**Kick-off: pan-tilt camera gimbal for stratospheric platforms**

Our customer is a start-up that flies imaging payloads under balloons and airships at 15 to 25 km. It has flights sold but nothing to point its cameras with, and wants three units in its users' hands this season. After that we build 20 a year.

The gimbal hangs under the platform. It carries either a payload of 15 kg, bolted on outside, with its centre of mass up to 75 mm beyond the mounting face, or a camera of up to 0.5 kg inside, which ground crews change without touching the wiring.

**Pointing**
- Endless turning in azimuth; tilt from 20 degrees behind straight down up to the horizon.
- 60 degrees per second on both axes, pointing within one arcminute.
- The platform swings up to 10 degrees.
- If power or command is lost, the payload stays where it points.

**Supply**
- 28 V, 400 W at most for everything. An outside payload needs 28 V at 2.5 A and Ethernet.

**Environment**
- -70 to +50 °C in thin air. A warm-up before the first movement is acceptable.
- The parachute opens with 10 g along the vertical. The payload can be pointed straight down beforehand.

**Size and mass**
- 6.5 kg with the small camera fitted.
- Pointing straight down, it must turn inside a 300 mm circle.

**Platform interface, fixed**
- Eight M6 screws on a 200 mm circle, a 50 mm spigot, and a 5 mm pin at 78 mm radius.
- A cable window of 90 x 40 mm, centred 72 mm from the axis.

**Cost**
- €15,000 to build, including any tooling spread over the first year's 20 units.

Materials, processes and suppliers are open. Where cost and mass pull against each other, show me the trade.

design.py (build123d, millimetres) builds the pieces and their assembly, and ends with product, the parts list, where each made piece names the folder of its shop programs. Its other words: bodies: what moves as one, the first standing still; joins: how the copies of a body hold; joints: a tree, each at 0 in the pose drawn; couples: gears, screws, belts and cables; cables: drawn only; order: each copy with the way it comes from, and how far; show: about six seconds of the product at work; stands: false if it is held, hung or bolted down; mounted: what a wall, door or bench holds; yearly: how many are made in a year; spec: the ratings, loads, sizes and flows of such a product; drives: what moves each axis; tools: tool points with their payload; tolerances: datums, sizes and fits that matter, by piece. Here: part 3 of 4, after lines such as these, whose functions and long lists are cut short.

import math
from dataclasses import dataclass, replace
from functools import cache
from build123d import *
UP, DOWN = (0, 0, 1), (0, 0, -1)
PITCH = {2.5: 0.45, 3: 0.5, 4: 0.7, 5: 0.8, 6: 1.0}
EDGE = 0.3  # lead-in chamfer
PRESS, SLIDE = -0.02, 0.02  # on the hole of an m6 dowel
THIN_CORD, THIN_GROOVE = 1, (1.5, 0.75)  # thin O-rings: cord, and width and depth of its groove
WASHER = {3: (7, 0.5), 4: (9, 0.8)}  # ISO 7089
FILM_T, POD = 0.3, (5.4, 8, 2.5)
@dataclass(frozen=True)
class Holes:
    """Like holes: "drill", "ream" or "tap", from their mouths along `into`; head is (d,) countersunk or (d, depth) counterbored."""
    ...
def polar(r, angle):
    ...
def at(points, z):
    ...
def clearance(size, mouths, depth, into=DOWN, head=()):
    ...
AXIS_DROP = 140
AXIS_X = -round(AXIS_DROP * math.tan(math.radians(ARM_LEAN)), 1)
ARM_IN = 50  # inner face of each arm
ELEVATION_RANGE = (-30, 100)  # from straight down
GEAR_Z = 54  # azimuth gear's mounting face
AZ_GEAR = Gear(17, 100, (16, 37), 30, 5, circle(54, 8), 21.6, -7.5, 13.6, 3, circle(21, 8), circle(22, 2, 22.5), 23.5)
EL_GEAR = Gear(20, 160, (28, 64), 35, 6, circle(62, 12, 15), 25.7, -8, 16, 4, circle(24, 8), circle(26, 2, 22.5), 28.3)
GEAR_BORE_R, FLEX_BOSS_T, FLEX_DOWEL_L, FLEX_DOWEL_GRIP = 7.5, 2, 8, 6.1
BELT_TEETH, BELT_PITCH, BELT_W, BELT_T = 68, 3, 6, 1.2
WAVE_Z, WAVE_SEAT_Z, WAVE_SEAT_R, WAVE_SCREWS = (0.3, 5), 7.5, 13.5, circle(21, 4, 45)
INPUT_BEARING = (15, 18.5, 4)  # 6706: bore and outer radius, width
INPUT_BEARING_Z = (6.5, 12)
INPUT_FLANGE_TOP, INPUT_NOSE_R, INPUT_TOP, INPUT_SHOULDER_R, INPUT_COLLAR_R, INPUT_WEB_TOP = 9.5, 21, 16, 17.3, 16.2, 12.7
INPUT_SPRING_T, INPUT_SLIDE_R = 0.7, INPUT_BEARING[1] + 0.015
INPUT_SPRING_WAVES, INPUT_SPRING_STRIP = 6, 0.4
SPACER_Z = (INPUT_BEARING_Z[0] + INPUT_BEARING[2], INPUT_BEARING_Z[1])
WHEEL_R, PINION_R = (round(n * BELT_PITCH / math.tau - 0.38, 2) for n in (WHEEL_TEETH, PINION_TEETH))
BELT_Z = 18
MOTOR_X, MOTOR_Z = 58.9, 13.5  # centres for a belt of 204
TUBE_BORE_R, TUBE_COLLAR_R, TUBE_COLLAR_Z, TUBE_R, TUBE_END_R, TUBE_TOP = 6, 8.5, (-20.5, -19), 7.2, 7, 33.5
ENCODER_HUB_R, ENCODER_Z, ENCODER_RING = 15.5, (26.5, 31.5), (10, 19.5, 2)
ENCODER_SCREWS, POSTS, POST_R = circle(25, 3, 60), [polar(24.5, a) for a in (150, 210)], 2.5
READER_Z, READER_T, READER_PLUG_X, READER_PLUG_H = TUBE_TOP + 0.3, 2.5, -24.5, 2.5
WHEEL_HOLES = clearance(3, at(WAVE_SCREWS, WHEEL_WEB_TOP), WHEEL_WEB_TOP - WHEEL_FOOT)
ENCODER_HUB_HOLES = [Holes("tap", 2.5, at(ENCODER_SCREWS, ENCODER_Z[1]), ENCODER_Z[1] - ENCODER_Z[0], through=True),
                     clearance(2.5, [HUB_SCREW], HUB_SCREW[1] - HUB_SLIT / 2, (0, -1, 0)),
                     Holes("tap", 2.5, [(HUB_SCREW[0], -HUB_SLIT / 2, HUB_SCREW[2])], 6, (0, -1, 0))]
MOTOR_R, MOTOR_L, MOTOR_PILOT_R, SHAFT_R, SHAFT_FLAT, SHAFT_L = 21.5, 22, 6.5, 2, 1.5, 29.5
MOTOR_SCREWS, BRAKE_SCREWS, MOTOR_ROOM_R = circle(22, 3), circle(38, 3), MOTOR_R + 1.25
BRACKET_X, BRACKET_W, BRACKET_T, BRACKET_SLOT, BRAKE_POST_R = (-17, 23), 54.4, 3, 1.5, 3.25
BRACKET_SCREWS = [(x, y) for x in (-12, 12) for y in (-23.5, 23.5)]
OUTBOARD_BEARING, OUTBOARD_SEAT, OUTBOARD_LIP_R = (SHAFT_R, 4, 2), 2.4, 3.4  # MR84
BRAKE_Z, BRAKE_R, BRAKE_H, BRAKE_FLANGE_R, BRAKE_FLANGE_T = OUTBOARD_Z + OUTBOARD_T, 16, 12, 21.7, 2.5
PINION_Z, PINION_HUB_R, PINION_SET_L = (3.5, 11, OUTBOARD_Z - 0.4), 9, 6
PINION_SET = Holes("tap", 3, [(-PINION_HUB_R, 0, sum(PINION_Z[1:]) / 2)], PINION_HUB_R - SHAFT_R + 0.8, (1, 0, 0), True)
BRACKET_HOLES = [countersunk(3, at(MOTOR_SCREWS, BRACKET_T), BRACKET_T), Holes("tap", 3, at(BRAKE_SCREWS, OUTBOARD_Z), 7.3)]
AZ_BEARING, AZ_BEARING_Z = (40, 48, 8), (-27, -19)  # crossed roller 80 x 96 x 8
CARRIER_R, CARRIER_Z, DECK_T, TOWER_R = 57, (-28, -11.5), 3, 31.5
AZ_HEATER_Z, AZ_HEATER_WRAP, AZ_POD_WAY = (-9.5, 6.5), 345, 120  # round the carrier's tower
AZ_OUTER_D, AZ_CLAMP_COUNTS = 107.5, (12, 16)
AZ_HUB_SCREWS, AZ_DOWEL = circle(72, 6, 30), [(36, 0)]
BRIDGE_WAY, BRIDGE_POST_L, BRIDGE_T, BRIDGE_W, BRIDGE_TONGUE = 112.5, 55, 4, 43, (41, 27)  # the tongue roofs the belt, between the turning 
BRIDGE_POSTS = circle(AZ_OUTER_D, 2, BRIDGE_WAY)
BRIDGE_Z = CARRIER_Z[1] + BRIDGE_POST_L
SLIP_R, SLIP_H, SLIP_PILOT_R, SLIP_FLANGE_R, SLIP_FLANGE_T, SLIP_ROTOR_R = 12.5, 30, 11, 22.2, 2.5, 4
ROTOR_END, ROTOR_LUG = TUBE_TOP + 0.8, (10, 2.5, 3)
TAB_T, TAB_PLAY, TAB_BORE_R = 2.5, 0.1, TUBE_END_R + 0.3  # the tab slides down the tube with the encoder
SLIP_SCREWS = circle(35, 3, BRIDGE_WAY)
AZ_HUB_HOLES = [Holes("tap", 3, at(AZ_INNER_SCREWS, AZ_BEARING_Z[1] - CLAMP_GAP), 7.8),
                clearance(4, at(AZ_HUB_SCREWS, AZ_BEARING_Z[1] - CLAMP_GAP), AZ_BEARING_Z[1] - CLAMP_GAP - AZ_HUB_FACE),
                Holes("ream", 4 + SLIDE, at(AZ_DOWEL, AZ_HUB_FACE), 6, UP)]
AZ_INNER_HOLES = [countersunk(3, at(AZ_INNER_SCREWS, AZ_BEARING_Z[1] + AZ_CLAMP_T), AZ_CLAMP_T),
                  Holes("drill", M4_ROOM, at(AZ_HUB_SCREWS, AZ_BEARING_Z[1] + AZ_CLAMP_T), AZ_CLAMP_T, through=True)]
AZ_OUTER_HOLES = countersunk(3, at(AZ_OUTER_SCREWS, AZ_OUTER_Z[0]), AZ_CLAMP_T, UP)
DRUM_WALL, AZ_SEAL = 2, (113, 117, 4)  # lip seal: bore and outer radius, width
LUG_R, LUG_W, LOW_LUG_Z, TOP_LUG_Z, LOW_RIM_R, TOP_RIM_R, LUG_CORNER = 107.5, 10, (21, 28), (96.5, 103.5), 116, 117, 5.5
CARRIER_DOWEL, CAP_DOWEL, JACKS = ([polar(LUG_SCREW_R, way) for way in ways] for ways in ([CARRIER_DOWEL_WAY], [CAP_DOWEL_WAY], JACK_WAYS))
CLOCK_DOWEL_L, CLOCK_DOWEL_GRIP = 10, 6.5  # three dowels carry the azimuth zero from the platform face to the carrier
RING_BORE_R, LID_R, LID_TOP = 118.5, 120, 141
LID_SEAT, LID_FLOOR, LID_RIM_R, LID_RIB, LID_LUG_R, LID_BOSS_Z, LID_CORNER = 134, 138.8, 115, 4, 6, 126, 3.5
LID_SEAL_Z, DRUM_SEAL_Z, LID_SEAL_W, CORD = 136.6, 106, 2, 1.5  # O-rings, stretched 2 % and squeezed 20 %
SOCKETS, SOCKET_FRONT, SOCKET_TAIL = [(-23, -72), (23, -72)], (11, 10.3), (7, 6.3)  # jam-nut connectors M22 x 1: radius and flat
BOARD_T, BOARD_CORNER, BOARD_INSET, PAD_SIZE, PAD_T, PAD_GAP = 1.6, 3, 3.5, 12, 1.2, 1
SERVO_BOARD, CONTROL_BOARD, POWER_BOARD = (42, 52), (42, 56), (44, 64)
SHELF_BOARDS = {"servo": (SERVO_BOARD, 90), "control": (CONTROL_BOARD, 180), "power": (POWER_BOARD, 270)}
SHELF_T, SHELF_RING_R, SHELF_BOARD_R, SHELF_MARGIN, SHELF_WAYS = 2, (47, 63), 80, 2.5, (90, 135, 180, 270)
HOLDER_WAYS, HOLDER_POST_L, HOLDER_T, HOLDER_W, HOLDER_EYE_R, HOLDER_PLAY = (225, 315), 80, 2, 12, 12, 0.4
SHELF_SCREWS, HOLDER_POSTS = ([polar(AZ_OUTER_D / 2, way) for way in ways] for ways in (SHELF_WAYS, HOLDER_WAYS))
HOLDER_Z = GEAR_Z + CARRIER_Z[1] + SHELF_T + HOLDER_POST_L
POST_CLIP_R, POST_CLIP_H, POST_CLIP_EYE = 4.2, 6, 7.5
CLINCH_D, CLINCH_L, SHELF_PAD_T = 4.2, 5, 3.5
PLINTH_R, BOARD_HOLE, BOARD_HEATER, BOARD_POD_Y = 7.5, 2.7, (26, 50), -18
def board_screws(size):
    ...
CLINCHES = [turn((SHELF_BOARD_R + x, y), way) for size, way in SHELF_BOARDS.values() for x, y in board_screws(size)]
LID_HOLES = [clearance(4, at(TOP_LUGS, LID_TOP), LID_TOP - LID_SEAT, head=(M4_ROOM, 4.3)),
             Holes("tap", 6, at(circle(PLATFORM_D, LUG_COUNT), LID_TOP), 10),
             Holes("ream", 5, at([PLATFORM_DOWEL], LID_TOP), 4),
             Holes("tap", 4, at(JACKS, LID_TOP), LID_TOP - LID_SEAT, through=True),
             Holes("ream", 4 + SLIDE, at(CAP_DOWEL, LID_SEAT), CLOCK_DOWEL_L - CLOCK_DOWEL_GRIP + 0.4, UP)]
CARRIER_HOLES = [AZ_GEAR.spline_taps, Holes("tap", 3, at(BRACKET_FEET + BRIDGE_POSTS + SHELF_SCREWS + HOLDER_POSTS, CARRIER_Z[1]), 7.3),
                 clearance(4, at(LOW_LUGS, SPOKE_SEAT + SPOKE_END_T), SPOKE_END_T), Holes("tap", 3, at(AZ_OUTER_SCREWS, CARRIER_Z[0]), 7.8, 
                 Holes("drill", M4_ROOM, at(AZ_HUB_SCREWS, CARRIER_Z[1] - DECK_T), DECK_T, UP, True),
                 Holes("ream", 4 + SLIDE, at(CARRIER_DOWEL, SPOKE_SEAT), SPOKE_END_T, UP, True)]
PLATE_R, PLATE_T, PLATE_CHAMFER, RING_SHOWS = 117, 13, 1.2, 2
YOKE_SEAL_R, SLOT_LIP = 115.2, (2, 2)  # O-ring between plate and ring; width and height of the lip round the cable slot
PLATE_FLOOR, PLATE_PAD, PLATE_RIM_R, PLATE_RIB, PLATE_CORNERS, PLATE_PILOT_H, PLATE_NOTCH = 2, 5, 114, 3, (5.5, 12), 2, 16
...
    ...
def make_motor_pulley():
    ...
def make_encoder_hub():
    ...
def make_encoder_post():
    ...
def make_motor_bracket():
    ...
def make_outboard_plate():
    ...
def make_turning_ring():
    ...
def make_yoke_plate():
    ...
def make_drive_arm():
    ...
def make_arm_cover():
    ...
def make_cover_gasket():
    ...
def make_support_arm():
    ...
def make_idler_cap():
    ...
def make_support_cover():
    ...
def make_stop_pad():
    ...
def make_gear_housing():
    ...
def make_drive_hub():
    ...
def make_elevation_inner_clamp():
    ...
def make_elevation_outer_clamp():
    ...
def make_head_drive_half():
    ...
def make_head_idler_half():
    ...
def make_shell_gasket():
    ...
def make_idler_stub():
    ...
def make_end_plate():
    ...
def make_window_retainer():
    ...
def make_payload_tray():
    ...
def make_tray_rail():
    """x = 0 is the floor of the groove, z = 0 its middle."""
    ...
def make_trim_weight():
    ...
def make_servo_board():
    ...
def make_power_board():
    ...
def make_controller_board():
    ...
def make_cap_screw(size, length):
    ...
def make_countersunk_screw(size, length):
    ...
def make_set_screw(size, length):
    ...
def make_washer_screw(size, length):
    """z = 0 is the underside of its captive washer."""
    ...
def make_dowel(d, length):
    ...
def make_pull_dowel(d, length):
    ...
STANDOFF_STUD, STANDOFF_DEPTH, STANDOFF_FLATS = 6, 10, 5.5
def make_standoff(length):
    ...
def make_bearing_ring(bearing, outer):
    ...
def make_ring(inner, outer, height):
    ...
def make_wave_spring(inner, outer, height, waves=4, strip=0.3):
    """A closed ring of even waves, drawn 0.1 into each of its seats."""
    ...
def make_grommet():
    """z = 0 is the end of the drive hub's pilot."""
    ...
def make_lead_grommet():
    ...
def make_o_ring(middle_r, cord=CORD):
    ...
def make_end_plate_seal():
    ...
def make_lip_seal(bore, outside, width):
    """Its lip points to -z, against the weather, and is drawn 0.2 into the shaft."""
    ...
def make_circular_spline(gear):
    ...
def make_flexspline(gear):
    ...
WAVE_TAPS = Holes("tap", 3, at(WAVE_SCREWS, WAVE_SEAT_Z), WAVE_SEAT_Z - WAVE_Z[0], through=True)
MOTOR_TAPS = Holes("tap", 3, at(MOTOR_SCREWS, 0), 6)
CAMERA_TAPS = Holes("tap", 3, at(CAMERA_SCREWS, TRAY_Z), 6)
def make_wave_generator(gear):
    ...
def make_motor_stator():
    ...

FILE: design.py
def shaft_flat(low):
    with BuildSketch() as sketch:
        with Locations((-SHAFT_FLAT, 0)):
            Rectangle(1, 2 * SHAFT_R, align=(Align.MAX, Align.CENTER))
    return Pos(0, 0, low) * sketch.sketch


def make_motor_rotor():
    with BuildPart() as part:
        revolve(profile([(0, -MOTOR_L), (MOTOR_R, -MOTOR_L, 1), (MOTOR_R, -5.5), (18, -5.5), (18, 3.5 - MOTOR_L), (SHAFT_R, 3.5 - MOTOR_L),
                         (SHAFT_R, SHAFT_L, EDGE), (0, SHAFT_L)]), Axis.Z)
        for low, high in (PINION_Z[1:], (BRAKE_Z + 1, SHAFT_L)):
            extrude(shaft_flat(low), high - low, mode=Mode.SUBTRACT)
    return part.part


def make_brake_body():
    return turned([(OUTBOARD_LIP_R, 0), (BRAKE_FLANGE_R, 0), (BRAKE_FLANGE_R, BRAKE_FLANGE_T), (BRAKE_R, BRAKE_FLANGE_T), (BRAKE_R, BRAKE_H, 0.5), (4.6, BRAKE_H),
                   (4.6, 4.1), (12.5, 4.1), (12.5, 1.9), (OUTBOARD_LIP_R, 1.9)], clearance(3, at(BRAKE_SCREWS, BRAKE_FLANGE_T), BRAKE_FLANGE_T))


def make_brake_disc():
    with BuildPart() as part:
        revolve(profile([(SHAFT_R, 2), (12, 2), (12, 4), (4.5, 4), (4.5, 10), (SHAFT_R, 10)]), Axis.Z)
        extrude(shaft_flat(2), 8)
    return part.part


def belt_outline(more):
    lean = math.degrees(math.acos((WHEEL_R - PINION_R) / MOTOR_X))
    with BuildSketch() as sketch:
        with BuildLine():
            big = CenterArc((0, 0), WHEEL_R + more, lean, 360 - 2 * lean)
            small = CenterArc((MOTOR_X, 0), PINION_R + more, -lean, 2 * lean)
            Line(big @ 1, small @ 0)
            Line(small @ 1, big @ 0)
        make_face()
    return sketch.sketch


def make_belt():
    # The belt's teeth are left off
    with BuildPart() as part:
        raise_up(belt_outline(BELT_T) - belt_outline(0), BELT_Z, BELT_Z + BELT_W)
    return part.part


def make_encoder_ring():
    bore, outside, thickness = ENCODER_RING
    return turned([(bore, 0), (outside, 0), (outside, thickness), (bore, thickness)], clearance(2.5, at(ENCODER_SCREWS, thickness), thickness))


def make_encoder_reader():
    with BuildPart() as part:
        with BuildSketch() as arc:
            Circle(27.2)
            Circle(ENCODER_HUB_R + 0.7, mode=Mode.SUBTRACT)
            Polygon((0, 0), polar(60, 138), polar(60, 222), align=None, mode=Mode.INTERSECT)
            fillet(arc.vertices(), 1.5)
        extrude(amount=READER_T)
        with Locations((READER_PLUG_X, 0, READER_T)):
            Box(4, 9, READER_PLUG_H, align=(Align.CENTER, Align.CENTER, Align.MIN))
        drill(clearance(2.5, at(POSTS, READER_T), READER_T))
    return part.part


def make_slip_ring_stator():
    return turned([(SLIP_ROTOR_R + 0.05, -3), (SLIP_PILOT_R, -3), (SLIP_PILOT_R, 0), (SLIP_FLANGE_R, 0), (SLIP_FLANGE_R, SLIP_FLANGE_T), (SLIP_R, SLIP_FLANGE_T),
                   (SLIP_R, SLIP_H, 1), (0, SLIP_H), (0, SLIP_H - 3), (8.1, SLIP_H - 3), (8.1, 0), (SLIP_ROTOR_R + 0.05, 0)], clearance(3, at(SLIP_SCREWS, SLIP_FLANGE_T), SLIP_FLANGE_T))


def make_slip_ring_rotor():
    end = ROTOR_END - BRIDGE_Z - BRIDGE_T
    with BuildPart() as part:
        revolve(profile([(0, end), (SLIP_ROTOR_R, end), (SLIP_ROTOR_R, 0.05), (8, 0.05), (8, SLIP_H - 3.05), (0, SLIP_H - 3.05)]), Axis.Z)
        raise_up(rotor_drive(SLIP_ROTOR_R), end, end + ROTOR_LUG[2])
    return part.part


SOCKET_THREAD, SOCKET_SHOULDER, SOCKET_BACK, NUT_H = 9, LID_FLOOR - HOLDER_Z - HOLDER_T, 16, 4


def make_connector():
    """z = 0 is the panel's inner face."""
    with BuildPart() as part:
        revolve(profile([(0, -SOCKET_SHOULDER), (9, -SOCKET_SHOULDER), (9, -2.5), (15, -2.5), (15, 0), (9.5, 0), (9.5, 21, 0.5), (8, 21), (8, 12), (0, 12)]), Axis.Z)
        raise_up(flatted(*SOCKET_FRONT), 0, SOCKET_THREAD)
        raise_up(flatted(*SOCKET_TAIL), -SOCKET_BACK, -SOCKET_SHOULDER)
    return part.part


OUTLET_L, OUTLET_BACK = 7.8, 9


def make_payload_socket():
    """z = 0 is the sealing face of its hexagon."""
    r = OUTLET_THREAD[0] / 2
    with BuildPart() as part:
        revolve(profile([(0, 1 - OUTLET_L), (4.1, 1 - OUTLET_L), (4.1, 0), (6, 0), (6, -OUTLET_L), (r, -OUTLET_L, 0.8), (r, 1), (6.5, 1), (6.5, OUTLET_BACK, 1), (0, OUTLET_BACK)]), Axis.Z)
        with BuildSketch():
            RegularPolygon(9, 6, major_radius=False)
        extrude(amount=3)
    return part.part


def make_jam_nut():
    with BuildPart() as part:
        with BuildSketch():
            RegularPolygon(13.5, 6, major_radius=False)
            Circle(SOCKET_FRONT[0], mode=Mode.SUBTRACT)
        extrude(amount=NUT_H)
    return part.part


VENT_L, VENT_H = 5.5, 2.9


def make_vent():
    with BuildPart() as part:
        with BuildSketch():
            RegularPolygon(5, 6, major_radius=False)
        extrude(amount=1.8)
        raise_up(discs([(0, 0)], 4.5), 1.8, VENT_H)
        raise_up(discs([(0, 0)], 3), -VENT_L, 0)
        cut(discs([(0, 0)], 1.5), -VENT_L, 1.8)
    return part.part


def make_block(length, width, height):
    with BuildPart() as part:
        Box(length, width, height, align=(Align.CENTER, Align.CENTER, Align.MIN))
    return part.part


def pod(x, y):
    with Locations((x, y, FILM_T)):
        Box(*POD, align=(Align.CENTER, Align.CENTER, Align.MIN))


def make_flat_heater(size, pod_y, hole_r=0):
    with BuildPart() as part:
        with BuildSketch():
            RectangleRounded(*size, 5)
            if hole_r:
                Circle(hole_r, mode=Mode.SUBTRACT)
        extrude(amount=FILM_T)
        pod(0, pod_y)
    return part.part


def make_window_heater():
    with BuildPart() as part:
        revolve(band(*WINDOW_HEATER_R, 0, FILM_T), Axis.Z)
        pod(WINDOW_POD_X, 0)
    return part.part


def make_band_heater(radius, heights, wrap, side):
    """Wrapped round a seat; its pod lies on +x, outside (1) or inside (-1)."""
    with BuildPart() as part:
        revolve(Rot(0, 0, -6) * band(radius + 0.03, radius + FILM_T, *heights), Axis.Z, wrap)
        with Locations((radius + 0.1 + side * POD[2] / 2, 0, sum(heights) / 2)):
            Box(POD[2], *POD[:2])
    return part.part


def make_post_clip():
    """Its collar grips a standoff; cables run along y through its eye on +x."""
    with BuildPart() as part:
        Cylinder(POST_CLIP_R, POST_CLIP_H)
        with Locations((POST_CLIP_EYE - 0.5, 0)):
            Box(POST_CLIP_H + 1, POST_CLIP_H / 2, POST_CLIP_H)
        with Locations((POST_CLIP_EYE, 0)):
            Box(POST_CLIP_H - 2 * CLIP_WALL, POST_CLIP_H, POST_CLIP_H - 2 * CLIP_WALL, mode=Mode.SUBTRACT)
        with BuildSketch():
            RegularPolygon(STANDOFF_FLATS / 2, 6, major_radius=False, rotation=30)
        extrude(amount=POST_CLIP_H, both=True, mode=Mode.SUBTRACT)
    return part.part


def make_cable_clip():
    with BuildPart() as part:
        Box(*CLIP, align=(Align.CENTER, Align.CENTER, Align.MIN))
        with Locations((0, 0, CLIP[2] / 2)):
            Box(CLIP[0] - 2 * CLIP_WALL, CLIP[1], CLIP[2] - 2 * CLIP_WALL, mode=Mode.SUBTRACT)
    return part.part


def make_harness_plug():
    """It lies along x, in a clip whose foot is z = 0."""
    with BuildPart() as part:
        Box(8, 6, HARNESS_PLUG_H, align=(Align.CENTER, Align.CENTER, Align.MIN))
        with Locations((0, 0, HARNESS_PLUG_H)):
            Cylinder(HARNESS_PLUG_R, HARNESS_PLUG_L, rotation=(0, 90, 0))
    return part.part


def dock_half(screws, base, toward):
    """The body of one half of the blind-mate pair, which stands on the height `base` toward +z (1) or -z (-1)."""
    y, top = screws[0][1], DOCK_Z + toward * DOCK[2] / 2
    with BuildSketch() as ears:
        with Locations((0, y)):
            RectangleRounded(DOCK_PITCH + 6, DOCK[1], 2)
    with BuildSketch() as body:
        with Locations((0, y)):
            Rectangle(*DOCK[:2])
    raise_up(ears.sketch, *sorted((base, base + toward * DOCK_EAR)))
    raise_up(body.sketch, *sorted((base, top)))
    drill(clearance(2.5, at(screws, base), DOCK_EAR, (0, 0, toward)))


def make_dock_plug():
    with BuildPart() as part:
        dock_half(PLUG_SCREWS, TRAY_Z + TRAY_T, 1)
        with Locations((0, DOCK_Y - 1, DOCK_Z)):
            Box(DOCK_NOSE[0], DOCK_NOSE[1] + 1, DOCK_NOSE[2], align=(Align.CENTER, Align.MIN, Align.CENTER))
        chamfer(part.edges().group_by(Axis.Y)[-1], 1)
    return part.part


def make_dock_socket():
    with BuildPart() as part:
        dock_half(SOCKET_SCREWS, HEAD_PAD, -1)
        with Locations((0, DOCK_Y, DOCK_Z)):
            Box(DOCK_NOSE[0] + 1, DOCK_NOSE[1] + 0.5, DOCK_NOSE[2] + 1, align=(Align.CENTER, Align.MIN, Align.CENTER), mode=Mode.SUBTRACT)
    return part.part


def make_camera():
    with BuildPart() as part:
        with Locations((HEAD_X, CAMERA_Y + 4, 0)):
            Box(CAMERA[0], CAMERA[1] - 8, CAMERA[2])
        with Locations((HEAD_X, CAMERA_Y, 0)):
            Cylinder(APERTURE_R + 1, CAMERA[1], rotation=(90, 0, 0))
        drill(CAMERA_TAPS, Holes("ream", 3 + 2 * SLIDE, at(CAMERA_DOWELS, TRAY_Z), 3.5))
    return part.part


def make_inertial_unit():
    with BuildPart() as part:
        Box(*IMU[:2], IMU_EAR, align=(Align.CENTER, Align.CENTER, Align.MIN))
        Box(IMU[0], 12, IMU[2], align=(Align.CENTER, Align.CENTER, Align.MIN))
        drill(clearance(2.5, at([(x, y - IMU_Y) for x, y in IMU_SCREWS], IMU_EAR), IMU_EAR))
    return part.part


# ---- Where things stand
FLIP = Rot(180, 0, 0)
YOKE_Z = AXIS_DROP + HEAD_BELOW + END_T + 2.5  # the heads of the end plate's screws lie lowest
BASE = Pos(0, 0, YOKE_Z)
AXIS_Z = YOKE_Z - AXIS_DROP
DRIVE, SUPPORT, HEAD = (Pos(AXIS_X, y, AXIS_Z) * Rot(90, 0, 0) for y in (-ARM_IN, ARM_IN, HEAD_Y))
AZ, EL = BASE * Pos(0, 0, GEAR_Z), DRIVE * Pos(0, 0, EL_GEAR_Z) * Rot(0, 0, ARM_WAY)
GEARS = (AZ, EL)
MOTORS = [gear * Pos(MOTOR_X, 0, MOTOR_Z) for gear in GEARS]
SLIP = AZ * Pos(0, 0, BRIDGE_Z + BRIDGE_T)
END = Pos(AXIS_X + HEAD_X, HEAD_Y, AXIS_Z - HEAD_BELOW)
TRAY = HEAD * Pos(0, 0, TRAY_Z)
SHELF = AZ * Pos(0, 0, CARRIER_Z[1])
SHELVED = {name: SHELF * Rot(0, 0, way) * Pos(SHELF_BOARD_R, 0, CLINCH_L) for name, (_, way) in SHELF_BOARDS.items()}
ARM_BOARD = DRIVE * on_arm(SERVO_S) * Pos(0, 0, SERVO_Z)
BOARDS = [(SHELVED[name], size) for name, (size, _) in SHELF_BOARDS.items()] + [(ARM_BOARD, SERVO_BOARD)]
BOARD_HEATERS = [SHELVED["control"] * Pos(0, 0, SHELF_T - CLINCH_L), ARM_BOARD * Pos(0, 0, ARM_FLOOR - SERVO_Z) * Rot(0, 0, 180)]
AZ_POD, EL_POD = AZ * Rot(0, 0, AZ_POD_WAY), EL * Rot(0, 0, EL_POD_WAY)
CAMERA_SIDE = HEAD * Pos(HEAD_X - CAMERA[0] / 2, CAMERA_Y, 0) * Rot(0, -90, 0)

HARNESS_PLUGS = [SLIP * Rot(0, 0, BRIDGE_WAY + 180) * Pos(BRIDGE_PLUG_R, 0, 0), EL * Pos(HARNESS_PLUG_S, -BAY_R, HARNESS_Z) * Rot(-90, 0, 0),
                 BASE * Pos(0, YOKE_PLUG_Y, PLATE_FLOOR) * Rot(0, 0, 90)]
POWER_LEVEL, LINK_LEVEL, ENCODER_LEVEL = 82, 111.5, 93  # the long cables in the drum are held clear of the drive by clips on two posts
POST_CLIPS = [BASE * Pos(*post, level) * Rot(0, 0, way) for post, way, upper in ((HOLDER_POSTS[0], 210, LINK_LEVEL), (BRIDGE_POSTS[0], 150, ENCODER_LEVEL))
              for level in (POWER_LEVEL, upper)]
RAILS = [HEAD * Pos(HEAD_X + side * RAIL_X, 0, RAIL_Z) * Rot(0, 90 - side * 90, 0) for side in (-1, 1)]


def placed(frames, points, z, flip=False):
    return [frame * Pos(x, y, z) * (FLIP if flip else Pos()) for frame in frames for x, y in points]


def seats(frames, holes, sunk=0):
    """Where the heads of the screws bear in a group of holes."""
    sunk += holes.head[1] if len(holes.head) == 2 else 0
    return [frame * Plane(mouth, z_dir=-Vector(holes.into)).location * Pos(0, 0, -sunk) for frame in frames for mouth in holes.mouths]


def screws(places, size, length, make=make_cap_screw):
    return [place * make(size, length) for place in places]


def each(places, shape):
    return [place * shape for place in places]


if __name__ == "__main__":
    assembly = Compound(children=[
        BASE * make_top_plate(),  # Top plate-1
        BASE * make_finned_ring(),  # Finned ring-1
        BASE * make_drum(),  # Drum-1
        BASE * Pos(0, 0, LID_SEAL_Z) * make_o_ring(LID_SEAL_R + 0.4 * CORD),  # Top plate seal-1
        BASE * Pos(0, 0, DRUM_SEAL_Z) * make_o_ring(DRUM_SEAL_R + 0.4 * CORD),  # Drum seal-1
        *screws(seats([BASE], LID_HOLES[0]), 4, 40),  # Top plate screw
        *each(placed([BASE], SOCKETS[:1], LID_FLOOR), make_connector()),  # Power connector
        *each(placed([BASE], SOCKETS[1:], LID_FLOOR), make_connector()),  # Data connector
        BASE * Pos(0, 0, HOLDER_Z) * make_connector_holder(),  # Connector holder-1
        *each(placed([SHELF], HOLDER_POSTS, SHELF_T), make_standoff(HOLDER_POST_L)),  # Holder standoff
        *screws(placed([BASE], HOLDER_POSTS, HOLDER_Z + HOLDER_T), 3, 8),  # Holder screw
        *each(POST_CLIPS, make_post_clip()),  # Post clip
        *each(placed([BASE], SOCKETS, LID_TOP), make_jam_nut()),  # Jam nut
        *each(seats([BASE], LID_HOLES[3], 0.5), make_set_screw(4, 6)),  # Jacking screw
        *each(placed([BASE], CAP_DOWEL, LID_SEAT - CLOCK_DOWEL_GRIP) + placed([BASE], CAP_DOWEL, TOP_LUG_Z[1] + CLOCK_DOWEL_GRIP, True)
              + placed([BASE], CARRIER_DOWEL, LOW_LUG_Z[1] - CLOCK_DOWEL_GRIP), make_dowel(4, CLOCK_DOWEL_L)),  # Clocking dowel
        BASE * Pos(0, 0, LOW_LUG_Z[0] - AZ_SEAL[2]) * make_lip_seal(*AZ_SEAL),  # Azimuth seal-1
        SHELF * make_board_shelf(),  # Board shelf-1
        *screws(placed([SHELF], SHELF_SCREWS, SHELF_T), 3, 8),  # Shelf screw
        *each(placed([SHELF], CLINCHES, 0), make_ring(1.25, CLINCH_D / 2, CLINCH_L)),  # Board standoff
        *each([SHELVED["servo"], ARM_BOARD], make_servo_board()),  # Servo board
        SHELVED["power"] * make_power_board(),  # Power board-1
        SHELVED["control"] * make_controller_board(),  # Controller board-1
        *each(placed([SHELVED["servo"], SHELVED["power"]], [(0, 0)], (SHELF_T - CLINCH_L - SHELF_PAD_T) / 2), make_block(PAD_SIZE, PAD_SIZE, SHELF_PAD_T)),  # Shelf pad
        ARM_BOARD * Pos(0, 0, -(PAD_T + PAD_GAP) / 2) * make_block(PAD_SIZE, PAD_SIZE, PAD_T),  # Thermal pad-1
        *each(BOARD_HEATERS, make_flat_heater(BOARD_HEATER, BOARD_POD_Y, PLINTH_R + 1.5)),  # Board heater
        *screws([place for frame, size in BOARDS for place in placed([frame], board_screws(size), BOARD_T)], 2.5, 5),  # Board screw
        AZ * make_bearing_carrier(),  # Bearing carrier-1
        *screws(seats([AZ], CARRIER_HOLES[2]), 4, 12),  # Carrier screw
        AZ * make_azimuth_hub(),  # Azimuth hub-1
        AZ * Pos(0, 0, AZ_BEARING_Z[0]) * make_bearing_ring(AZ_BEARING, False),  # Azimuth bearing inner ring-1
        AZ * Pos(0, 0, AZ_BEARING_Z[0]) * make_bearing_ring(AZ_BEARING, True),  # Azimuth bearing outer ring-1
        AZ * make_azimuth_inner_clamp(),  # Azimuth inner clamp-1
        AZ * make_azimuth_outer_clamp(),  # Azimuth outer clamp-1
        *screws(seats([AZ], AZ_INNER_HOLES[0]) + seats([AZ], AZ_OUTER_HOLES), 3, 10, make_countersunk_screw),  # Azimuth clamp screw
        AZ_POD * make_band_heater(TOWER_R, AZ_HEATER_Z, AZ_HEATER_WRAP, 1),  # Azimuth gear heater-1
        MOTORS[0] * make_motor_pedestal(),  # Motor pedestal-1
        *each(placed([AZ], BRIDGE_POSTS, CARRIER_Z[1]), make_standoff(BRIDGE_POST_L)),  # Bridge standoff
        AZ * Pos(0, 0, BRIDGE_Z) * make_slip_ring_bridge(),  # Slip ring bridge-1
        *screws(placed([SLIP], BRIDGE_POSTS, 0), 3, 10),  # Bridge screw
        SLIP * make_slip_ring_stator(),  # Slip ring stator-1
        SLIP * make_slip_ring_rotor(),  # Slip ring rotor-1
        *screws(placed([SLIP], SLIP_SCREWS, SLIP_FLANGE_T), 3, 6),  # Slip ring screw
        AZ * Pos(0, 0, TUBE_TOP) * make_drive_tab(),  # Drive tab-1
        *each(GEARS, make_cable_tube()),  # Cable tube
        AZ * make_circular_spline(AZ_GEAR),  # Azimuth circular spline-1
        AZ * make_flexspline(AZ_GEAR),  # Azimuth flexspline-1
        AZ * make_wave_generator(AZ_GEAR),  # Azimuth wave generator-1
        *screws(placed([AZ], AZ_GEAR.screws, AZ_GEAR.boss_top), AZ_GEAR.screw, 8),  # Azimuth flexspline screw
        AZ * make_azimuth_input_housing(),  # Azimuth input housing-1
        EL * make_circular_spline(EL_GEAR),  # Elevation circular spline-1
        EL * make_flexspline(EL_GEAR),  # Elevation flexspline-1
        EL * make_wave_generator(EL_GEAR),  # Elevation wave generator-1
        *screws(placed([EL], EL_GEAR.screws, EL_GEAR.boss_top), EL_GEAR.screw, 8),  # Elevation flexspline screw
        EL * make_elevation_input_housing(),  # Elevation input housing-1
        *each(placed([AZ], AZ_GEAR.dowels, AZ_GEAR.flex_face - FLEX_DOWEL_GRIP) + placed([EL], EL_GEAR.dowels, EL_GEAR.flex_face - FLEX_DOWEL_GRIP),
              make_dowel(3, FLEX_DOWEL_L)),  # Flexspline dowel
        *screws(seats([AZ], AZ_GEAR.input_holes[0]) + seats([EL], EL_GEAR.input_holes[0]), 3, 16),  # Spline screw
        *each(placed(GEARS, [(0, 0)], SPACER_Z[0] + INPUT_SPRING_T / 2),
              make_wave_spring(INPUT_SHOULDER_R, INPUT_BEARING[1] - 0.1, INPUT_SPRING_T, INPUT_SPRING_WAVES, INPUT_SPRING_STRIP)),  # Input spring
        *each([gear * Pos(0, 0, z) for gear in GEARS for z in INPUT_BEARING_Z], make_bearing_ring(INPUT_BEARING, False)),  # Input bearing inner ring
        *each([gear * Pos(0, 0, z) for gear in GEARS for z in INPUT_BEARING_Z], make_bearing_ring(INPUT_BEARING, True)),  # Input bearing outer ring
        *each(GEARS, make_input_shaft()),  # Input shaft
        *each(GEARS, make_input_spacer()),  # Input spacer
        *each(GEARS, make_input_pulley()),  # Input pulley
        *screws(seats(GEARS, WHEEL_HOLES), 3, 20),  # Pulley screw
        *each(GEARS, make_encoder_hub()),  # Encoder hub
        *screws(seats(GEARS, ENCODER_HUB_HOLES[1]), 2.5, 10),  # Encoder clamp screw
        *each(placed(GEARS, [(0, 0)], ENCODER_Z[1]), make_encoder_ring()),  # Encoder ring
        *screws(placed([AZ], ENCODER_SCREWS, TUBE_TOP + TAB_T) + placed([EL], ENCODER_SCREWS, TUBE_TOP), 2.5, 8),  # Encoder screw
        *each(placed(GEARS, POSTS, INPUT_FLANGE_TOP), make_encoder_post()),  # Encoder post
        *each(placed(GEARS, [(0, 0)], READER_Z), make_encoder_reader()),  # Encoder reader
        *screws(placed(GEARS, POSTS, READER_Z + READER_T), 2.5, 30),  # Reader screw
        *each(MOTORS, make_motor_bracket()),  # Motor bracket
        *screws(placed(MOTORS[:1], BRACKET_SCREWS, BRACKET_T), 3, 35, make_washer_screw),  # Pedestal screw
        *screws(placed(MOTORS[1:], BRACKET_SCREWS, BRACKET_T), 3, 10, make_washer_screw),  # Bracket screw
        *each(MOTORS, make_motor_stator()),  # Motor stator
        *each(MOTORS, make_motor_rotor()),  # Motor rotor
        *screws(seats(MOTORS, BRACKET_HOLES[0]), 3, 8, make_countersunk_screw),  # Motor screw
        *each(MOTORS, make_motor_pulley()),  # Motor pulley
        *each(seats(MOTORS, PINION_SET, PINION_HUB_R - SHAFT_FLAT - PINION_SET_L), make_set_screw(3, PINION_SET_L)),  # Pulley set screw
        *each(GEARS, make_belt()),  # Belt
        *each(MOTORS, make_outboard_plate()),  # Outboard plate
        *each(placed(MOTORS, [(0, 0)], BRAKE_Z - (OUTBOARD_SEAT + OUTBOARD_BEARING[2]) / 2), make_bearing_ring(OUTBOARD_BEARING, False)),  # Outboard bearing inner ring
        *each(placed(MOTORS, [(0, 0)], BRAKE_Z - (OUTBOARD_SEAT + OUTBOARD_BEARING[2]) / 2), make_bearing_ring(OUTBOARD_BEARING, True)),  # Outboard bearing outer ring
        *each(placed(MOTORS, [(0, 0)], BRAKE_Z), make_brake_body()),  # Brake body
        *each(placed(MOTORS, [(0, 0)], BRAKE_Z), make_brake_disc()),  # Brake disc
        *screws(placed(MOTORS, BRAKE_SCREWS, BRAKE_Z + BRAKE_FLANGE_T), 3, 12),  # Brake screw
        BASE * make_turning_ring(),  # Turning ring-1
        *each(placed([BASE], AZ_DOWEL, PLATE_T - 4.5), make_dowel(4, 18)),  # Azimuth dowel
        *screws(seats([AZ], AZ_HUB_HOLES[1]), 4, 20),  # Turning ring screw
        BASE * make_yoke_plate(),  # Yoke plate-1
        BASE * Pos(0, 0, PLATE_T + THIN_GROOVE[1] / 2) * make_o_ring(YOKE_SEAL_R, THIN_CORD),  # Yoke seal-1
        *screws(seats([BASE], PLATE_HOLES[5]), 3, 20, make_countersunk_screw),  # Rim screw
        *screws(seats([BASE], TURN_HOLES[3]), 3, 12),  # Centre screw
        *screws(seats([BASE], PLATE_HOLES[0]), 5, 12),  # Root screw
        *screws(seats([BASE], PLATE_HOLES[1]), 3, 10),  # Web screw
        *each(placed([BASE], ROOT_DOWELS[:2], -6), make_dowel(4, 10)),  # Root dowel
        *each(placed([BASE], ROOT_DOWELS[2:], -6), make_pull_dowel(4, 10)),  # Pull dowel
        DRIVE * make_drive_arm(),  # Drive arm-1
        *each(seats([DRIVE], DRIVE_ARM_HOLES["inner"][1]), make_vent()),  # Membrane vent
        DRIVE * Pos(0, 0, ARM_T - GASKET_SEAT - 0.1) * make_cover_gasket(),  # Cover gasket-1
        DRIVE * Pos(0, 0, ARM_T) * make_arm_cover(),  # Arm cover-1
        *screws(seats([DRIVE * Pos(0, 0, ARM_T)], COVER_HOLES), 3, 10, make_countersunk_screw),  # Cover screw
        EL * make_gear_housing(),  # Gear housing-1
        *screws(seats([EL], HOUSING_HOLES[1]), 4, 10),  # Housing screw
        EL * Pos(0, 0, sum(HOUSING_SEAL_Z) / 2) * make_o_ring(HOUSING_R - THIN_GROOVE[1] / 2, THIN_CORD),  # Housing seal-1
        EL_POD * make_band_heater(HEATER_GROOVE_R, EL_HEATER_Z, EL_HEATER_WRAP, -1),  # Elevation gear heater-1
        EL * make_drive_hub(),  # Drive hub-1
        EL * Pos(0, 0, EL_HUB_FACE - EL_PILOT_H) * make_grommet(),  # Grommet-1
        EL * Pos(0, 0, EL_BEARING_Z[0]) * make_bearing_ring(EL_BEARING, False),  # Elevation bearing inner ring-1
        EL * Pos(0, 0, EL_BEARING_Z[0]) * make_bearing_ring(EL_BEARING, True),  # Elevation bearing outer ring-1
        EL * make_elevation_inner_clamp(),  # Elevation inner clamp-1
        EL * make_elevation_outer_clamp(),  # Elevation outer clamp-1
        EL * Pos(0, 0, EL_OUTER_Z[0]) * make_lip_seal(*EL_SEAL),  # Elevation seal-1
        *screws(seats([EL], EL_INNER_HOLES) + seats([EL], EL_OUTER_HOLES), 2.5, 8, make_countersunk_screw),  # Elevation clamp screw
        SUPPORT * make_support_arm(),  # Support arm-1
        SUPPORT * Pos(0, 0, IDLER_Z[0]) * make_bearing_ring(IDLER_BEARING, False),  # Idler bearing inner ring-1
        SUPPORT * Pos(0, 0, IDLER_Z[0]) * make_bearing_ring(IDLER_BEARING, True),  # Idler bearing outer ring-1
        SUPPORT * Pos(0, 0, IDLER_Z[0] - SPRING_T / 2) * make_wave_spring(13.4, IDLER_BEARING[1] - 0.4, SPRING_T),  # Wave spring-1
        SUPPORT * make_idler_cap(),  # Idler cap-1
        *screws(seats([SUPPORT], IDLER_CAP_HOLES), 4, 10, make_washer_screw),  # Idler cap screw
        SUPPORT * Pos(0, 0, -SUPPORT_T - SUPPORT_COVER_T) * make_support_cover(),  # Support cover-1
        *screws(seats([SUPPORT * Pos(0, 0, -SUPPORT_T - SUPPORT_COVER_T)], SUPPORT_COVER_HOLES), 2.5, 6, make_countersunk_screw),  # Support cover screw
        *each(placed([SUPPORT], [polar(STOP_R, way) for way in STOP_PADS], -STOP_PAD_T), make_stop_pad()),  # Stop pad
        HEAD * make_head_drive_half(),  # Head drive half-1
        HEAD * make_head_idler_half(),  # Head idler half-1
        HEAD * Pos(0, 0, GASKET_SEAT - GASKET_T) * make_shell_gasket(),  # Shell gasket-1
        *screws(seats([HEAD], DRIVE_HALF_HOLES["inner"][4]), 4, 16),  # Hub screw
        *each(placed([EL], HEAD_DOWEL, EL_HUB_FACE - 5) + placed([HEAD], JOINT_DOWELS, -5), make_dowel(3, 10)),  # Head dowel
        *screws(seats([HEAD], IDLER_HALF_HOLES["outer"][0]), 3, 20),  # Shell screw
        HEAD * make_idler_stub(),  # Idler stub-1
        *screws(seats([HEAD], STUB_HOLES), 3, 8),  # Stub screw
        *each(placed([HEAD], [polar(STOP_R, STOP_WAY)], STOP_GRIP - HEAD_HALF, True), make_dowel(STOP_PIN, STOP_PIN_L)),  # Stop pin
        TRAY * make_payload_tray(),  # Payload tray-1
        *screws(placed([TRAY], TRAY_SCREWS, 0, True), 3, 10),  # Tray screw
        *each(placed([TRAY], TRAY_DOWELS, 0), make_dowel(3, 10)),  # Tray dowel
        *each(placed([TRAY], LEAD_HOLES, 0), make_lead_grommet()),  # Lead grommet
        *each(RAILS, make_tray_rail()),  # Tray rail
        *screws(placed([HEAD], RAIL_POSTS, RAIL_Z - RAIL_H / 2, True), 3, 14),  # Rail screw
        HEAD * make_dock_plug(),  # Dock plug-1
        HEAD * make_dock_socket(),  # Dock socket-1
        *screws(placed([TRAY], PLUG_SCREWS, TRAY_T + DOCK_EAR), 2.5, 5),  # Dock plug screw
        *screws(placed([HEAD], SOCKET_SCREWS, HEAD_PAD - DOCK_EAR, True), 2.5, 6),  # Dock socket screw
        HEAD * make_camera(),  # Camera-1
        *screws(placed([TRAY], CAMERA_SCREWS, TRAY_T), 3, 8),  # Camera screw
        *each(placed([TRAY], CAMERA_DOWELS, TRAY_T, True), make_dowel(3, 6)),  # Camera dowel
        CAMERA_SIDE * make_flat_heater(CAMERA_HEATER, CAMERA_POD_Y),  # Camera heater-1
        *each([TRAY * Pos(HEAD_X, WEIGHT_Y, -(k + 1) * WEIGHT[2]) for k in range(WEIGHT_COUNT)], make_trim_weight()),  # Trim weight
        *screws(placed([TRAY], WEIGHT_SCREWS, -WEIGHT_COUNT * WEIGHT[2], True), 3, 12),  # Weight screw
        HEAD * Pos(0, IMU_Y, HEAD_PAD) * FLIP * make_inertial_unit(),  # Inertial unit-1
        *screws(placed([HEAD], IMU_SCREWS, HEAD_PAD - IMU_EAR, True), 2.5, 5),  # Inertial unit screw
        END * make_end_plate(),  # End plate-1
        *screws(placed([END], END_SCREWS, -END_T, True), 2.5, 8),  # End plate screw

        *each(placed([END], END_DOWELS, -END_DOWEL_OUT), make_dowel(3, 8)),  # End plate dowel
        END * Pos(0, 0, -END_GROOVE[1] / 2) * make_end_plate_seal(),  # End plate seal-1
        END * Pos(*OUTLET, WINDOW_TOP) * make_payload_socket(),  # Payload socket-1
        END * Pos(0, 0, (GLASS_Z + WINDOW_GROOVE_Z) / 2) * make_o_ring(WINDOW_SEAL_R),  # Window seal-1
        END * Pos(0, 0, GLASS_Z) * make_ring(0, GLASS_R, GLASS_T),  # Window-1
        END * Pos(0, 0, WINDOW_TOP) * make_window_retainer(),  # Window retainer-1
        *screws(placed([END], RETAINER_SCREWS, WINDOW_TOP + RETAINER_T), 2.5, 8),  # Retainer screw
        END * Pos(0, 0, GLASS_Z + GLASS_T) * make_window_heater(),  # Window heater-1
        *each(HARNESS_PLUGS, make_harness_plug()),  # Harness plug
        *each([BASE * Pos(0, YOKE_CLIP_Y, PLATE_PAD), HEAD * Pos(0, HEAD_CLIP_Y, HEAD_PAD) * FLIP], make_cable_clip()),  # Cable clip
    ])


# ---- The product
GREY, BLACK, BARE, STEEL = "#9a9a9a paint", "black anodised", "aluminium", "stainless steel"
AL6061, AL7075, SS303, SS304 = "aluminium 6061-T6", "aluminium 7075-T6", "stainless steel 303", "stainless steel 304"
MADE = [(AL6061, GREY, "Drum", "Turning ring", "Arm cover", "Support cover"), (AL7075, GREY, "Yoke plate", "Drive arm", "Support arm"),
        (AL6061, BLACK, "Top plate", "Finned ring", "Head drive half", "Head idler half", "End plate", "Tray rail"),
        (AL7075, BLACK, "Elevation outer clamp"),
        (AL7075, BARE, "Bearing carrier", "Azimuth inner clamp", "Azimuth outer clamp", "Elevation inner clamp", "Azimuth input housing", "Elevation input housing",
         "Input pulley", "Motor pulley"),
        (AL6061, BARE, "Slip ring bridge", "Encoder hub", "Encoder post", "Motor bracket", "Outboard plate", "Motor pedestal", "Idler cap", "Payload tray", "Board shelf",
         "Connector holder"),
        (SS303, STEEL, "Cable tube", "Input shaft", "Input spacer", "Idler stub"), (SS304, STEEL, "Drive tab", "Trim weight"),
        ("titanium grade 2", "titanium", "Azimuth hub", "Drive hub", "Gear housing"),  # these shrink as little as their bearings
        ("phenolic laminate", "brown plastic", "Window retainer"), ("silicone", "black rubber", "Cover gasket", "Shell gasket", "Stop pad"),
        ("FR4", "green plastic", "Servo board", "Power board", "Controller board")]
STAINLESS = {
    "ISO4762 M2.5x5": ["Board screw", "Dock plug screw", "Inertial unit screw"], "ISO4762 M2.5x6": ["Dock socket screw"], "ISO4762 M2.5x8": ["Encoder screw", "Retainer screw"],
    "ISO4762 M2.5x10": ["Encoder clamp screw"], "ISO4762 M2.5x30": ["Reader screw"], "ISO4762 M3x6": ["Slip ring screw"],
    "ISO4762 M3x8": ["Stub screw", "Camera screw", "Shelf screw", "Holder screw"], "ISO4762 M3x10": ["Bridge screw", "Web screw", "Tray screw"],
    "ISO4762 M3x12": ["Weight screw", "Centre screw", "Brake screw"], "ISO4762 M3x14": ["Rail screw"],
    "ISO4762 M3x20": ["Pulley screw", "Shell screw"], "ISO4762 M4x12": ["Carrier screw"], "ISO4762 M4x20": ["Turning ring screw"],
    "ISO4762 M5x12": ["Root screw"], "ISO10642 M2.5x6": ["Support cover screw"], "ISO10642 M2.5x8": ["Elevation clamp screw"],
    "ISO10642 M3x8": ["Motor screw"], "ISO10642 M3x10": ["Cover screw"], "ISO10642 M3x20": ["Rim screw"],
    "ISO4026 M3x6": ["Pulley set screw"], "ISO4026 M4x6": ["Jacking screw"],
    "ISO2338 3x6": ["Camera dowel"], "ISO2338 3x8": ["End plate dowel"], "ISO2338 3x10": ["Head dowel", "Tray dowel"],
    "ISO2338 4x10": ["Root dowel", "Clocking dowel"], "ISO2338 4x18": ["Azimuth dowel"], "STANDOFF M2.5x5": ["Board standoff"]}
A4_80 = [("Azimuth clamp screw", "ISO10642 M3x10", STEEL), ("Hub screw", "ISO4762 M4x16", STEEL), ("Housing screw", "ISO4762 M4x10", "blackened steel"),
         ("End plate screw", "ISO4762 M2.5x8", "blackened steel")]
BLACKENED = {"ISO4762 M3x8": ["Azimuth flexspline screw"], "ISO4762 M4x8": ["Elevation flexspline screw"], "ISO4762 M3x16": ["Spline screw"]}


def thread(male, d, pitch, start, end):
    return {"male": male, "d": d, "pitch": pitch, "from": list(start), "to": list(end)}


def tapped(holes):
    return [thread(False, holes.d, holes.pitch, mouth, Vector(mouth) + Vector(holes.into) * holes.depth) for mouth in holes.mouths]


def bought(name, grams, finish=STEEL, material=SS304, **more):
    return {"bought": name, "grams": grams, "finish": finish, "material": material, **more}


def standoff(length):
    return bought(f"hex standoff M3 x {length:g}, male-female", length * 0.07, BARE, AL6061,
                  threads=[thread(True, 3, PITCH[3], (0, 0, 0), (0, 0, -STANDOFF_STUD)), thread(False, 3, PITCH[3], (0, 0, length), (0, 0, length - STANDOFF_DEPTH))])


def bearing(part, name, grams):
    return {f"{part} bearing {ring} ring": bought(f"{name}, {GREASE}", grams * share, material="stainless steel 420") for ring, share in (("inner", 0.45), ("outer", 0.55))}


def washer_screw(size, length, grams):
    tip = WASHER[size][1] - length
    return bought(f"cap screw M{size} x {length} with a captive washer", grams, threads=[thread(True, size, PITCH[size], (0, 0, min(0, tip + 2 * size + 12)), (0, 0, tip))])


def reducer(axis, gear, *grams):
    name = f"strain wave reducer, size {gear.size}, {gear.ratio}:1, flat component set, {gear.torque[0]} N m rated, {gear.torque[1]} N m peak, {GREASE}"
    return {f"{axis} circular spline": bought(name, grams[0], material="alloy steel 42CrMo4"), f"{axis} flexspline": bought(name, grams[1], material="alloy steel 42CrMo4"),
            f"{axis} wave generator": bought(name, grams[2], material="bearing steel 100Cr6", threads=tapped(WAVE_TAPS))}


def heater(watts, size, celsius, **more):
    return bought(f"polyimide film heater 28 V {watts} W, {size}, self-adhesive, with thermostat at {celsius} C and thermal fuse", 1.5, "#c8781e plastic", "PET", **more)


def lip_seal(size, grams):
    return bought(f"rotary lip seal {2 * size[0]:g} x {2 * size[1]:g} x {size[2]:g}, low-temperature silicone with a PTFE-faced lip", grams, "black rubber", "silicone")


GREASE = "PFPE grease for -80 C"
MOTOR = f"flat brushless servo motor 43 x 22, 28 V 60 W, 0.11 N m rated, 0.25 N m peak, with Hall sensors and winding thermistor, {GREASE}"
BRAKE, ENCODER = "spring-applied brake 28 V 5 W, 0.14 N m", "absolute magnetic ring encoder, 19 bit, 39 x 20"
SLIP_RING = "capsule slip ring 25 x 30, 4 ways of 10 A and 12 of 2 A, gold contacts, with flying leads"
SOCKET_THREADS = [thread(True, 2 * SOCKET_FRONT[0], 1, (0, 0, 0), (0, 0, SOCKET_THREAD))]
PIECES = {
    **{name: {"folder": name.lower().replace(" ", "_"), "material": material, "finish": finish} for material, finish, *names in MADE for name in names},
    **{name: {"bought": size, "finish": finish} for sizes, finish in ((STAINLESS, STEEL), (BLACKENED, "blackened steel")) for size, names in sizes.items() for name in names},
    **{name: {"bought": size, "finish": finish, "material": "stainless steel 316"} for name, size, finish in A4_80},
    "Stop pin": bought(f"hardened dowel pin, ISO 8734, {STOP_PIN} m6 x {STOP_PIN_L}", 8.5, material="stainless steel 420"),
    "Flexspline dowel": bought(f"hardened dowel pin, ISO 8734, 3 m6 x {FLEX_DOWEL_L}", 0.4, material="stainless steel 420"),
    "Pull dowel": bought("extractable dowel pin 4 m6 x 10, tapped M2.5", 0.9),
    "Bracket screw": washer_screw(3, 10, 1), "Pedestal screw": washer_screw(3, 35, 2.3), "Idler cap screw": washer_screw(4, 10, 2),
    **bearing("Azimuth", "crossed roller bearing 80 x 96 x 8, preloaded", 128), **bearing("Elevation", "crossed roller bearing 50 x 61 x 5, preloaded", 32),
    **bearing("Input", "ball bearing 6706, 30 x 37 x 4", 8), **bearing("Idler", "ball bearing 6804, 20 x 32 x 7, with low-temperature contact seals", 18),
    **bearing("Outboard", "ball bearing MR84, 4 x 8 x 2", 0.4), **reducer("Azimuth", AZ_GEAR, 50, 15, 35), **reducer("Elevation", EL_GEAR, 68, 20, 45),
    "Motor stator": bought(MOTOR, 65, BARE, AL6061, threads=tapped(MOTOR_TAPS)), "Motor rotor": bought(MOTOR, 48),
    "Brake body": bought(BRAKE, 52, "blackened steel"), "Brake disc": bought(BRAKE, 8),
    "Belt": bought(f"toothed belt HTD 3M, {BELT_PITCH} mm pitch, {BELT_TEETH * BELT_PITCH} long, {BELT_W} wide, glass cord, low-temperature grade", 3, "black rubber", "rubber EPDM"),
    "Encoder ring": bought(f"{ENCODER}: ring", 10), "Encoder reader": bought(f"{ENCODER}: reader, 3.3 V", 4, "green plastic", "FR4"),
    "Slip ring stator": bought(SLIP_RING, 50, BLACK, AL6061), "Slip ring rotor": bought(SLIP_RING, 15, "black plastic", "PPS-GF40"),
    "Power connector": bought("sealed circular connector for a jam nut M22 x 1, 4 contacts of 23 A", 32, BARE, AL6061, threads=SOCKET_THREADS),
    "Data connector": bought("sealed circular connector for a jam nut M22 x 1, 22 contacts", 30, BARE, AL6061, threads=SOCKET_THREADS),
    "Jam nut": bought("jam nut M22 x 1", 3, BARE, AL6061, threads=[thread(False, 2 * SOCKET_FRONT[0], 1, (0, 0, 0), (0, 0, NUT_H))]),
    "Membrane vent": bought("PTFE membrane vent M6 x 0.75", 2, threads=[thread(True, 6, VENT_PITCH, (0, 0, 0), (0, 0, -VENT_L))]),
    "Holder standoff": standoff(HOLDER_POST_L), "Bridge standoff": standoff(BRIDGE_POST_L),
    "Payload socket": bought("flush panel socket M12, Y-coded, 4 ways of 6 A and 4 for Ethernet, M16 x 1.5 with its seal, tight when unmated", 16,
                             threads=[thread(True, *OUTLET_THREAD, (0, 0, 0), (0, 0, -OUTLET_L))]),
    "Azimuth gear heater": heater(20, "strip 190 x 16", 20, flexible=True), "Elevation gear heater": heater(12, "strip 198 x 8", 20, flexible=True),
    "Board heater": heater(7, "26 x 50 with a hole of 18", 5), "Camera heater": heater(6, "25 x 40", 5), "Window heater": heater(3, "ring 44 x 37", 20),
    **{name: bought(f"thermal pad {PAD_SIZE} x {PAD_SIZE} x {t}, 3 W/mK, self-adhesive", 0.4 * t, "#7f9fc0 rubber", "silicone")
       for name, t in (("Thermal pad", PAD_T), ("Shelf pad", SHELF_PAD_T))},
    **{name: {"bought": f"ORING {bore}x{cord}", "material": "silicone"}
       for name, bore, cord in (("Top plate seal", 230, CORD), ("Drum seal", 235, CORD), ("Window seal", 38, CORD), ("Yoke seal", 229, THIN_CORD),
                                ("Housing seal", 71, THIN_CORD))},
    "End plate seal": bought("silicone O-ring, 50 Shore, bore 114, cord 1.5, laid in a rectangular groove", 0.8, "black rubber", "silicone"),
    "Azimuth seal": lip_seal(AZ_SEAL, 15), "Elevation seal": lip_seal(EL_SEAL, 1.5),
    # The O-ring under the head of this screw is left off
    "Top plate screw": bought("sealing cap screw M4 x 40, with a silicone O-ring under its head", 4.5, threads=[thread(True, 4, PITCH[4], (0, 0, -20), (0, 0, -40))]),
    "Wave spring": bought("wave spring 31.2 x 26.8, for a 32 bearing, 2.6 free, 35 N at 2", 0.5, material="stainless spring steel 301", flexible=True),
    "Input spring": bought(f"wave spring 36.8 x 34.6, {INPUT_SPRING_WAVES} waves of {INPUT_SPRING_STRIP} strip, for a 37 bearing, 1.1 free, 65 N at 0.7", 0.4,
                           material="stainless spring steel 301", flexible=True),
    "Grommet": bought("push-in grommet for a hole of 18, bore 11", 1, "black rubber", "silicone"),
    "Lead grommet": bought("push-in grommet for a hole of 6, bore 3", 0.2, "black rubber", "silicone"),
    # Each in-line pair is drawn as one, with its bonded clip
    "Harness plug": bought("keyed push-pull in-line connector pair, 10 across, 27 ways of 3 A, in its clip", 6, "black plastic", "PPS-GF40"),
    "Dock plug": bought("blind-mate plug, 15 ways of 3 A", 3, "black plastic", "PPS-GF40"),
    "Dock socket": bought("blind-mate socket with floating contacts, 15 ways of 3 A", 3, "black plastic", "PPS-GF40"),
    "Cable clip": bought("bonded cable tie mount with its tie, 16 x 8", 0.5, "white plastic", "PA6"),
    "Post clip": bought("push-on cable clip for a hex standoff of 5.5", 0.3, "white plastic", "PA6"),
    "Window": bought("coated optical window 44 x 3", 11, "clear", "glass"),
    "Camera": bought("zoom block camera 41 x 44 x 68, 28 V 5 W, Ethernet", 120, "dark grey plastic", AL6061, threads=tapped(CAMERA_TAPS)),
    "Inertial unit": bought("MEMS inertial unit 22 x 24 x 9, CAN, with its own oven", 8, "red anodised", AL6061)}


def named(piece, first=1, last=None):
    return [f"{piece}-{k}" for k in range(first, (last or first) + 1)]


OWN_SIZE = ("Circular spline", "Flexspline", "Wave generator", "Flexspline screw", "Input housing", "Gear heater")


def of_axis(axis, *pieces):
    """The copies of drive parts that belong to the azimuth (0) or the elevation (1) drive."""
    gear, copies = (AZ_GEAR, EL_GEAR)[axis], []
    counts = {"Flexspline screw": gear.screws, "Flexspline dowel": gear.dowels, "Spline screw": gear.spline_screws, "Pulley screw": WAVE_SCREWS, "Encoder screw": ENCODER_SCREWS,
              "Encoder post": POSTS, "Reader screw": POSTS, "Motor screw": MOTOR_SCREWS, "Brake screw": BRAKE_SCREWS,
              "Input bearing inner ring": INPUT_BEARING_Z, "Input bearing outer ring": INPUT_BEARING_Z}
    for piece in pieces:
        count = len(counts.get(piece, [0]))
        before = axis * (len(AZ_GEAR.spline_screws) if piece == "Spline screw" else count)
        copies += named(f"{('Azimuth', 'Elevation')[axis]} {piece.lower()}", 1, count) if piece in OWN_SIZE else named(piece, before + 1, before + count)
    return copies


def ones(*pieces):
    return [f"{piece}-1" for piece in pieces]


def spot(frame, *point):
    return [round(v, 2) for v in (frame * Pos(*point)).position]


def way(frame, *direction):
    return [round(v, 4) for v in (frame * Pos(*direction)).position - frame.position]


OUTPUT_PARTS = ("Cable tube", "Flexspline", "Flexspline screw", "Flexspline dowel", "Encoder hub", "Encoder clamp screw", "Encoder ring", "Encoder screw")
INPUT_PARTS = ("Wave generator", "Input shaft", "Input spacer", "Input pulley", "Pulley screw", "Input bearing inner ring")
MOTOR_PARTS = ("Motor rotor", "Motor pulley", "Pulley set screw", "Outboard bearing inner ring", "Brake disc")
FIXED_PARTS = ("Circular spline", "Input housing", "Spline screw", "Input bearing outer ring", "Input spring", "Gear heater", "Encoder post", "Encoder reader", "Reader screw",
               "Motor bracket", "Motor stator", "Motor screw", "Belt", "Outboard plate", "Outboard bearing outer ring", "Brake body", "Brake screw")
MOTOR_CLAMPS = [named(piece, 1, len(BRACKET_SCREWS)) for piece in ("Pedestal screw", "Bracket screw")]
INNER_CLAMP_SCREWS, OUTER_CLAMP_SCREWS = named("Azimuth clamp screw", 1, AZ_CLAMP_COUNTS[0]), named("Azimuth clamp screw", AZ_CLAMP_COUNTS[0] + 1, sum(AZ_CLAMP_COUNTS))
BODIES = {
    "base": ones("Top plate"),
    "yoke": ones("Azimuth hub", "Azimuth bearing inner ring", "Azimuth inner clamp", "Drive tab", "Slip ring rotor", "Turning ring", "Azimuth dowel", "Yoke plate", "Yoke seal",
                 "Drive arm", "Membrane vent", "Cover gasket", "Arm cover", "Gear housing", "Elevation bearing outer ring", "Elevation outer clamp", "Elevation seal", "Support arm",
                 "Idler bearing outer ring", "Wave spring", "Idler cap", "Support cover", "Cable clip", "Thermal pad", "Housing seal")
    + of_axis(0, *OUTPUT_PARTS) + of_axis(1, *FIXED_PARTS, "Servo board", "Board heater", "Harness plug") + INNER_CLAMP_SCREWS + named("Turning ring screw", 1, 6)
    + named("Rim screw", 1, 8) + named("Centre screw", 1, 8) + named("Root screw", 1, 7) + named("Web screw", 1, 2) + named("Root dowel", 1, 2) + named("Pull dowel", 1, 2)
    + named("Cover screw", 1, 12) + named("Housing screw", 1, 4) + named("Elevation clamp screw", 5, 12) + named("Idler cap screw", 1, 6) + named("Harness plug", 3)
    + MOTOR_CLAMPS[1] + named("Support cover screw", 1, 8) + named("Stop pad", 1, 2) + named("Board screw", 13, 16),
    "head": ones("Drive hub", "Grommet", "Elevation bearing inner ring", "Elevation inner clamp", "Head drive half", "Head idler half", "Shell gasket", "Idler stub",
                 "Idler bearing inner ring", "Stop pin", "Payload tray", "Camera", "Camera heater", "Inertial unit", "End plate", "End plate seal", "Window seal", "Window",
                 "Window retainer", "Window heater", "Dock plug", "Dock socket", "Payload socket")
    + of_axis(1, *OUTPUT_PARTS) + named("Hub screw", 1, 8) + named("Head dowel", 1, 3) + named("Shell screw", 1, 7) + named("Trim weight", 1, WEIGHT_COUNT) + named("Cable clip", 2)
    + [copy for piece in ("Elevation clamp screw", "Stub screw", "Camera screw", "Rail screw", "End plate screw", "Retainer screw") for copy in named(piece, 1, 4)]
    + [copy for piece in ("Tray screw", "Tray dowel", "Tray rail", "Camera dowel", "Weight screw", "Inertial unit screw", "End plate dowel", "Dock plug screw", "Dock socket screw",
                            "Lead grommet") for copy in named(piece, 1, 2)],
    "azimuth input": of_axis(0, *INPUT_PARTS), "azimuth motor": of_axis(0, *MOTOR_PARTS),
    "elevation input": of_axis(1, *INPUT_PARTS), "elevation motor": of_axis(1, *MOTOR_PARTS)}
AXES = [("azimuth", "base", "yoke", UP), ("elevation", "yoke", "head", (0, 1, 0))]
JOINTS, COUPLES, DRIVES = [], [], []
for k, ((name, on, moves, axis), gear) in enumerate(zip(AXES, (AZ_GEAR, EL_GEAR))):
    JOINTS += [{"name": name, "type": "hinge", "on": on, "moves": moves, "axis": axis, "at": spot(HEAD if k else AZ, 0, 0, 0), **({"range": ELEVATION_RANGE} if k else {})},
               {"name": f"{name} input", "type": "hinge", "on": on, "moves": f"{name} input", "axis": axis, "at": spot(GEARS[k], 0, 0, INPUT_FLANGE_TOP)},
               {"name": f"{name} motor", "type": "hinge", "on": on, "moves": f"{name} motor", "axis": axis, "at": spot(MOTORS[k], 0, 0, 0)}]
    COUPLES += [{"follows": f"{name} input", "drive": name, "ratio": -gear.ratio, "between": of_axis(k, "Wave generator", "Flexspline"), "unit": True},
                {"follows": f"{name} motor", "drive": f"{name} input", "between": of_axis(k, "Motor pulley", "Input pulley"), "belt": f"Belt-{k + 1}"}]
    DRIVES.append({"joint": name, "by": of_axis(k, "Motor stator", "Motor rotor"), "rated": gear.torque[0], "peak": gear.torque[1], "speed": 60, "brake": True})
PRESSED = {"Azimuth hub": of_axis(0, "Cable tube", "Flexspline dowel"), "Drive hub": of_axis(1, "Cable tube", "Flexspline dowel") + ones("Head dowel", "Grommet"),
           "Turning ring": ones("Azimuth dowel"), "Drum": ["Clocking dowel-3", "Azimuth seal-1"], "Finned ring": named("Clocking dowel", 1, 2),
           "Board shelf": named("Board standoff", 1, len(CLINCHES)), "Drive arm": named("Root dowel", 1, 2), "Support arm": named("Pull dowel", 1, 2) + named("Stop pad", 1, 2),
           "Elevation outer clamp": ones("Elevation seal"), "Head drive half": named("Head dowel", 2, 3) + named("End plate dowel", 1, 2), "Head idler half": ones("Stop pin"),
           "Idler stub": ones("Idler bearing inner ring"), "End plate": named("Tray dowel", 1, 2), "Payload tray": named("Camera dowel", 1, 2) + named("Lead grommet", 1, 2)}
GLUED = {"Board shelf": named("Shelf pad", 1, 2) + ones("Board heater"), "Slip ring bridge": ones("Harness plug"), "Yoke plate": ["Cable clip-1", "Harness plug-3"],
         "Drive arm": ["Thermal pad-1", "Board heater-2", "Harness plug-2"], "Head drive half": ["Cable clip-2", "Shell gasket-1"], "Camera": ones("Camera heater"),
         "Window": ones("Window heater"), "Bearing carrier": ones("Azimuth gear heater"), "Gear housing": ones("Elevation gear heater")}
CLAMPED = {"Holder standoff": named("Post clip", 1, 2), "Bridge standoff": named("Post clip", 3, 4)}
JOINS = [*[[copy, f"{seat}-1", kind] for kind, seats_of in (("press", PRESSED), ("glue", GLUED), ("clamp", CLAMPED)) for seat, copies in seats_of.items() for copy in copies],
         *[[*of_axis(k, *pieces), kind] for k in (0, 1) for *pieces, kind in (("Encoder hub", "Cable tube", "clamp"), ("Outboard bearing inner ring", "Motor rotor", "press"))],
         *[["Payload tray-1", rail, "snap"] for rail in named("Tray rail", 1, 2)]]


def put(copies, source=None, travel=70):
    return {"put": copies, "from": list(source), "travel": travel} if source else {"put": copies}
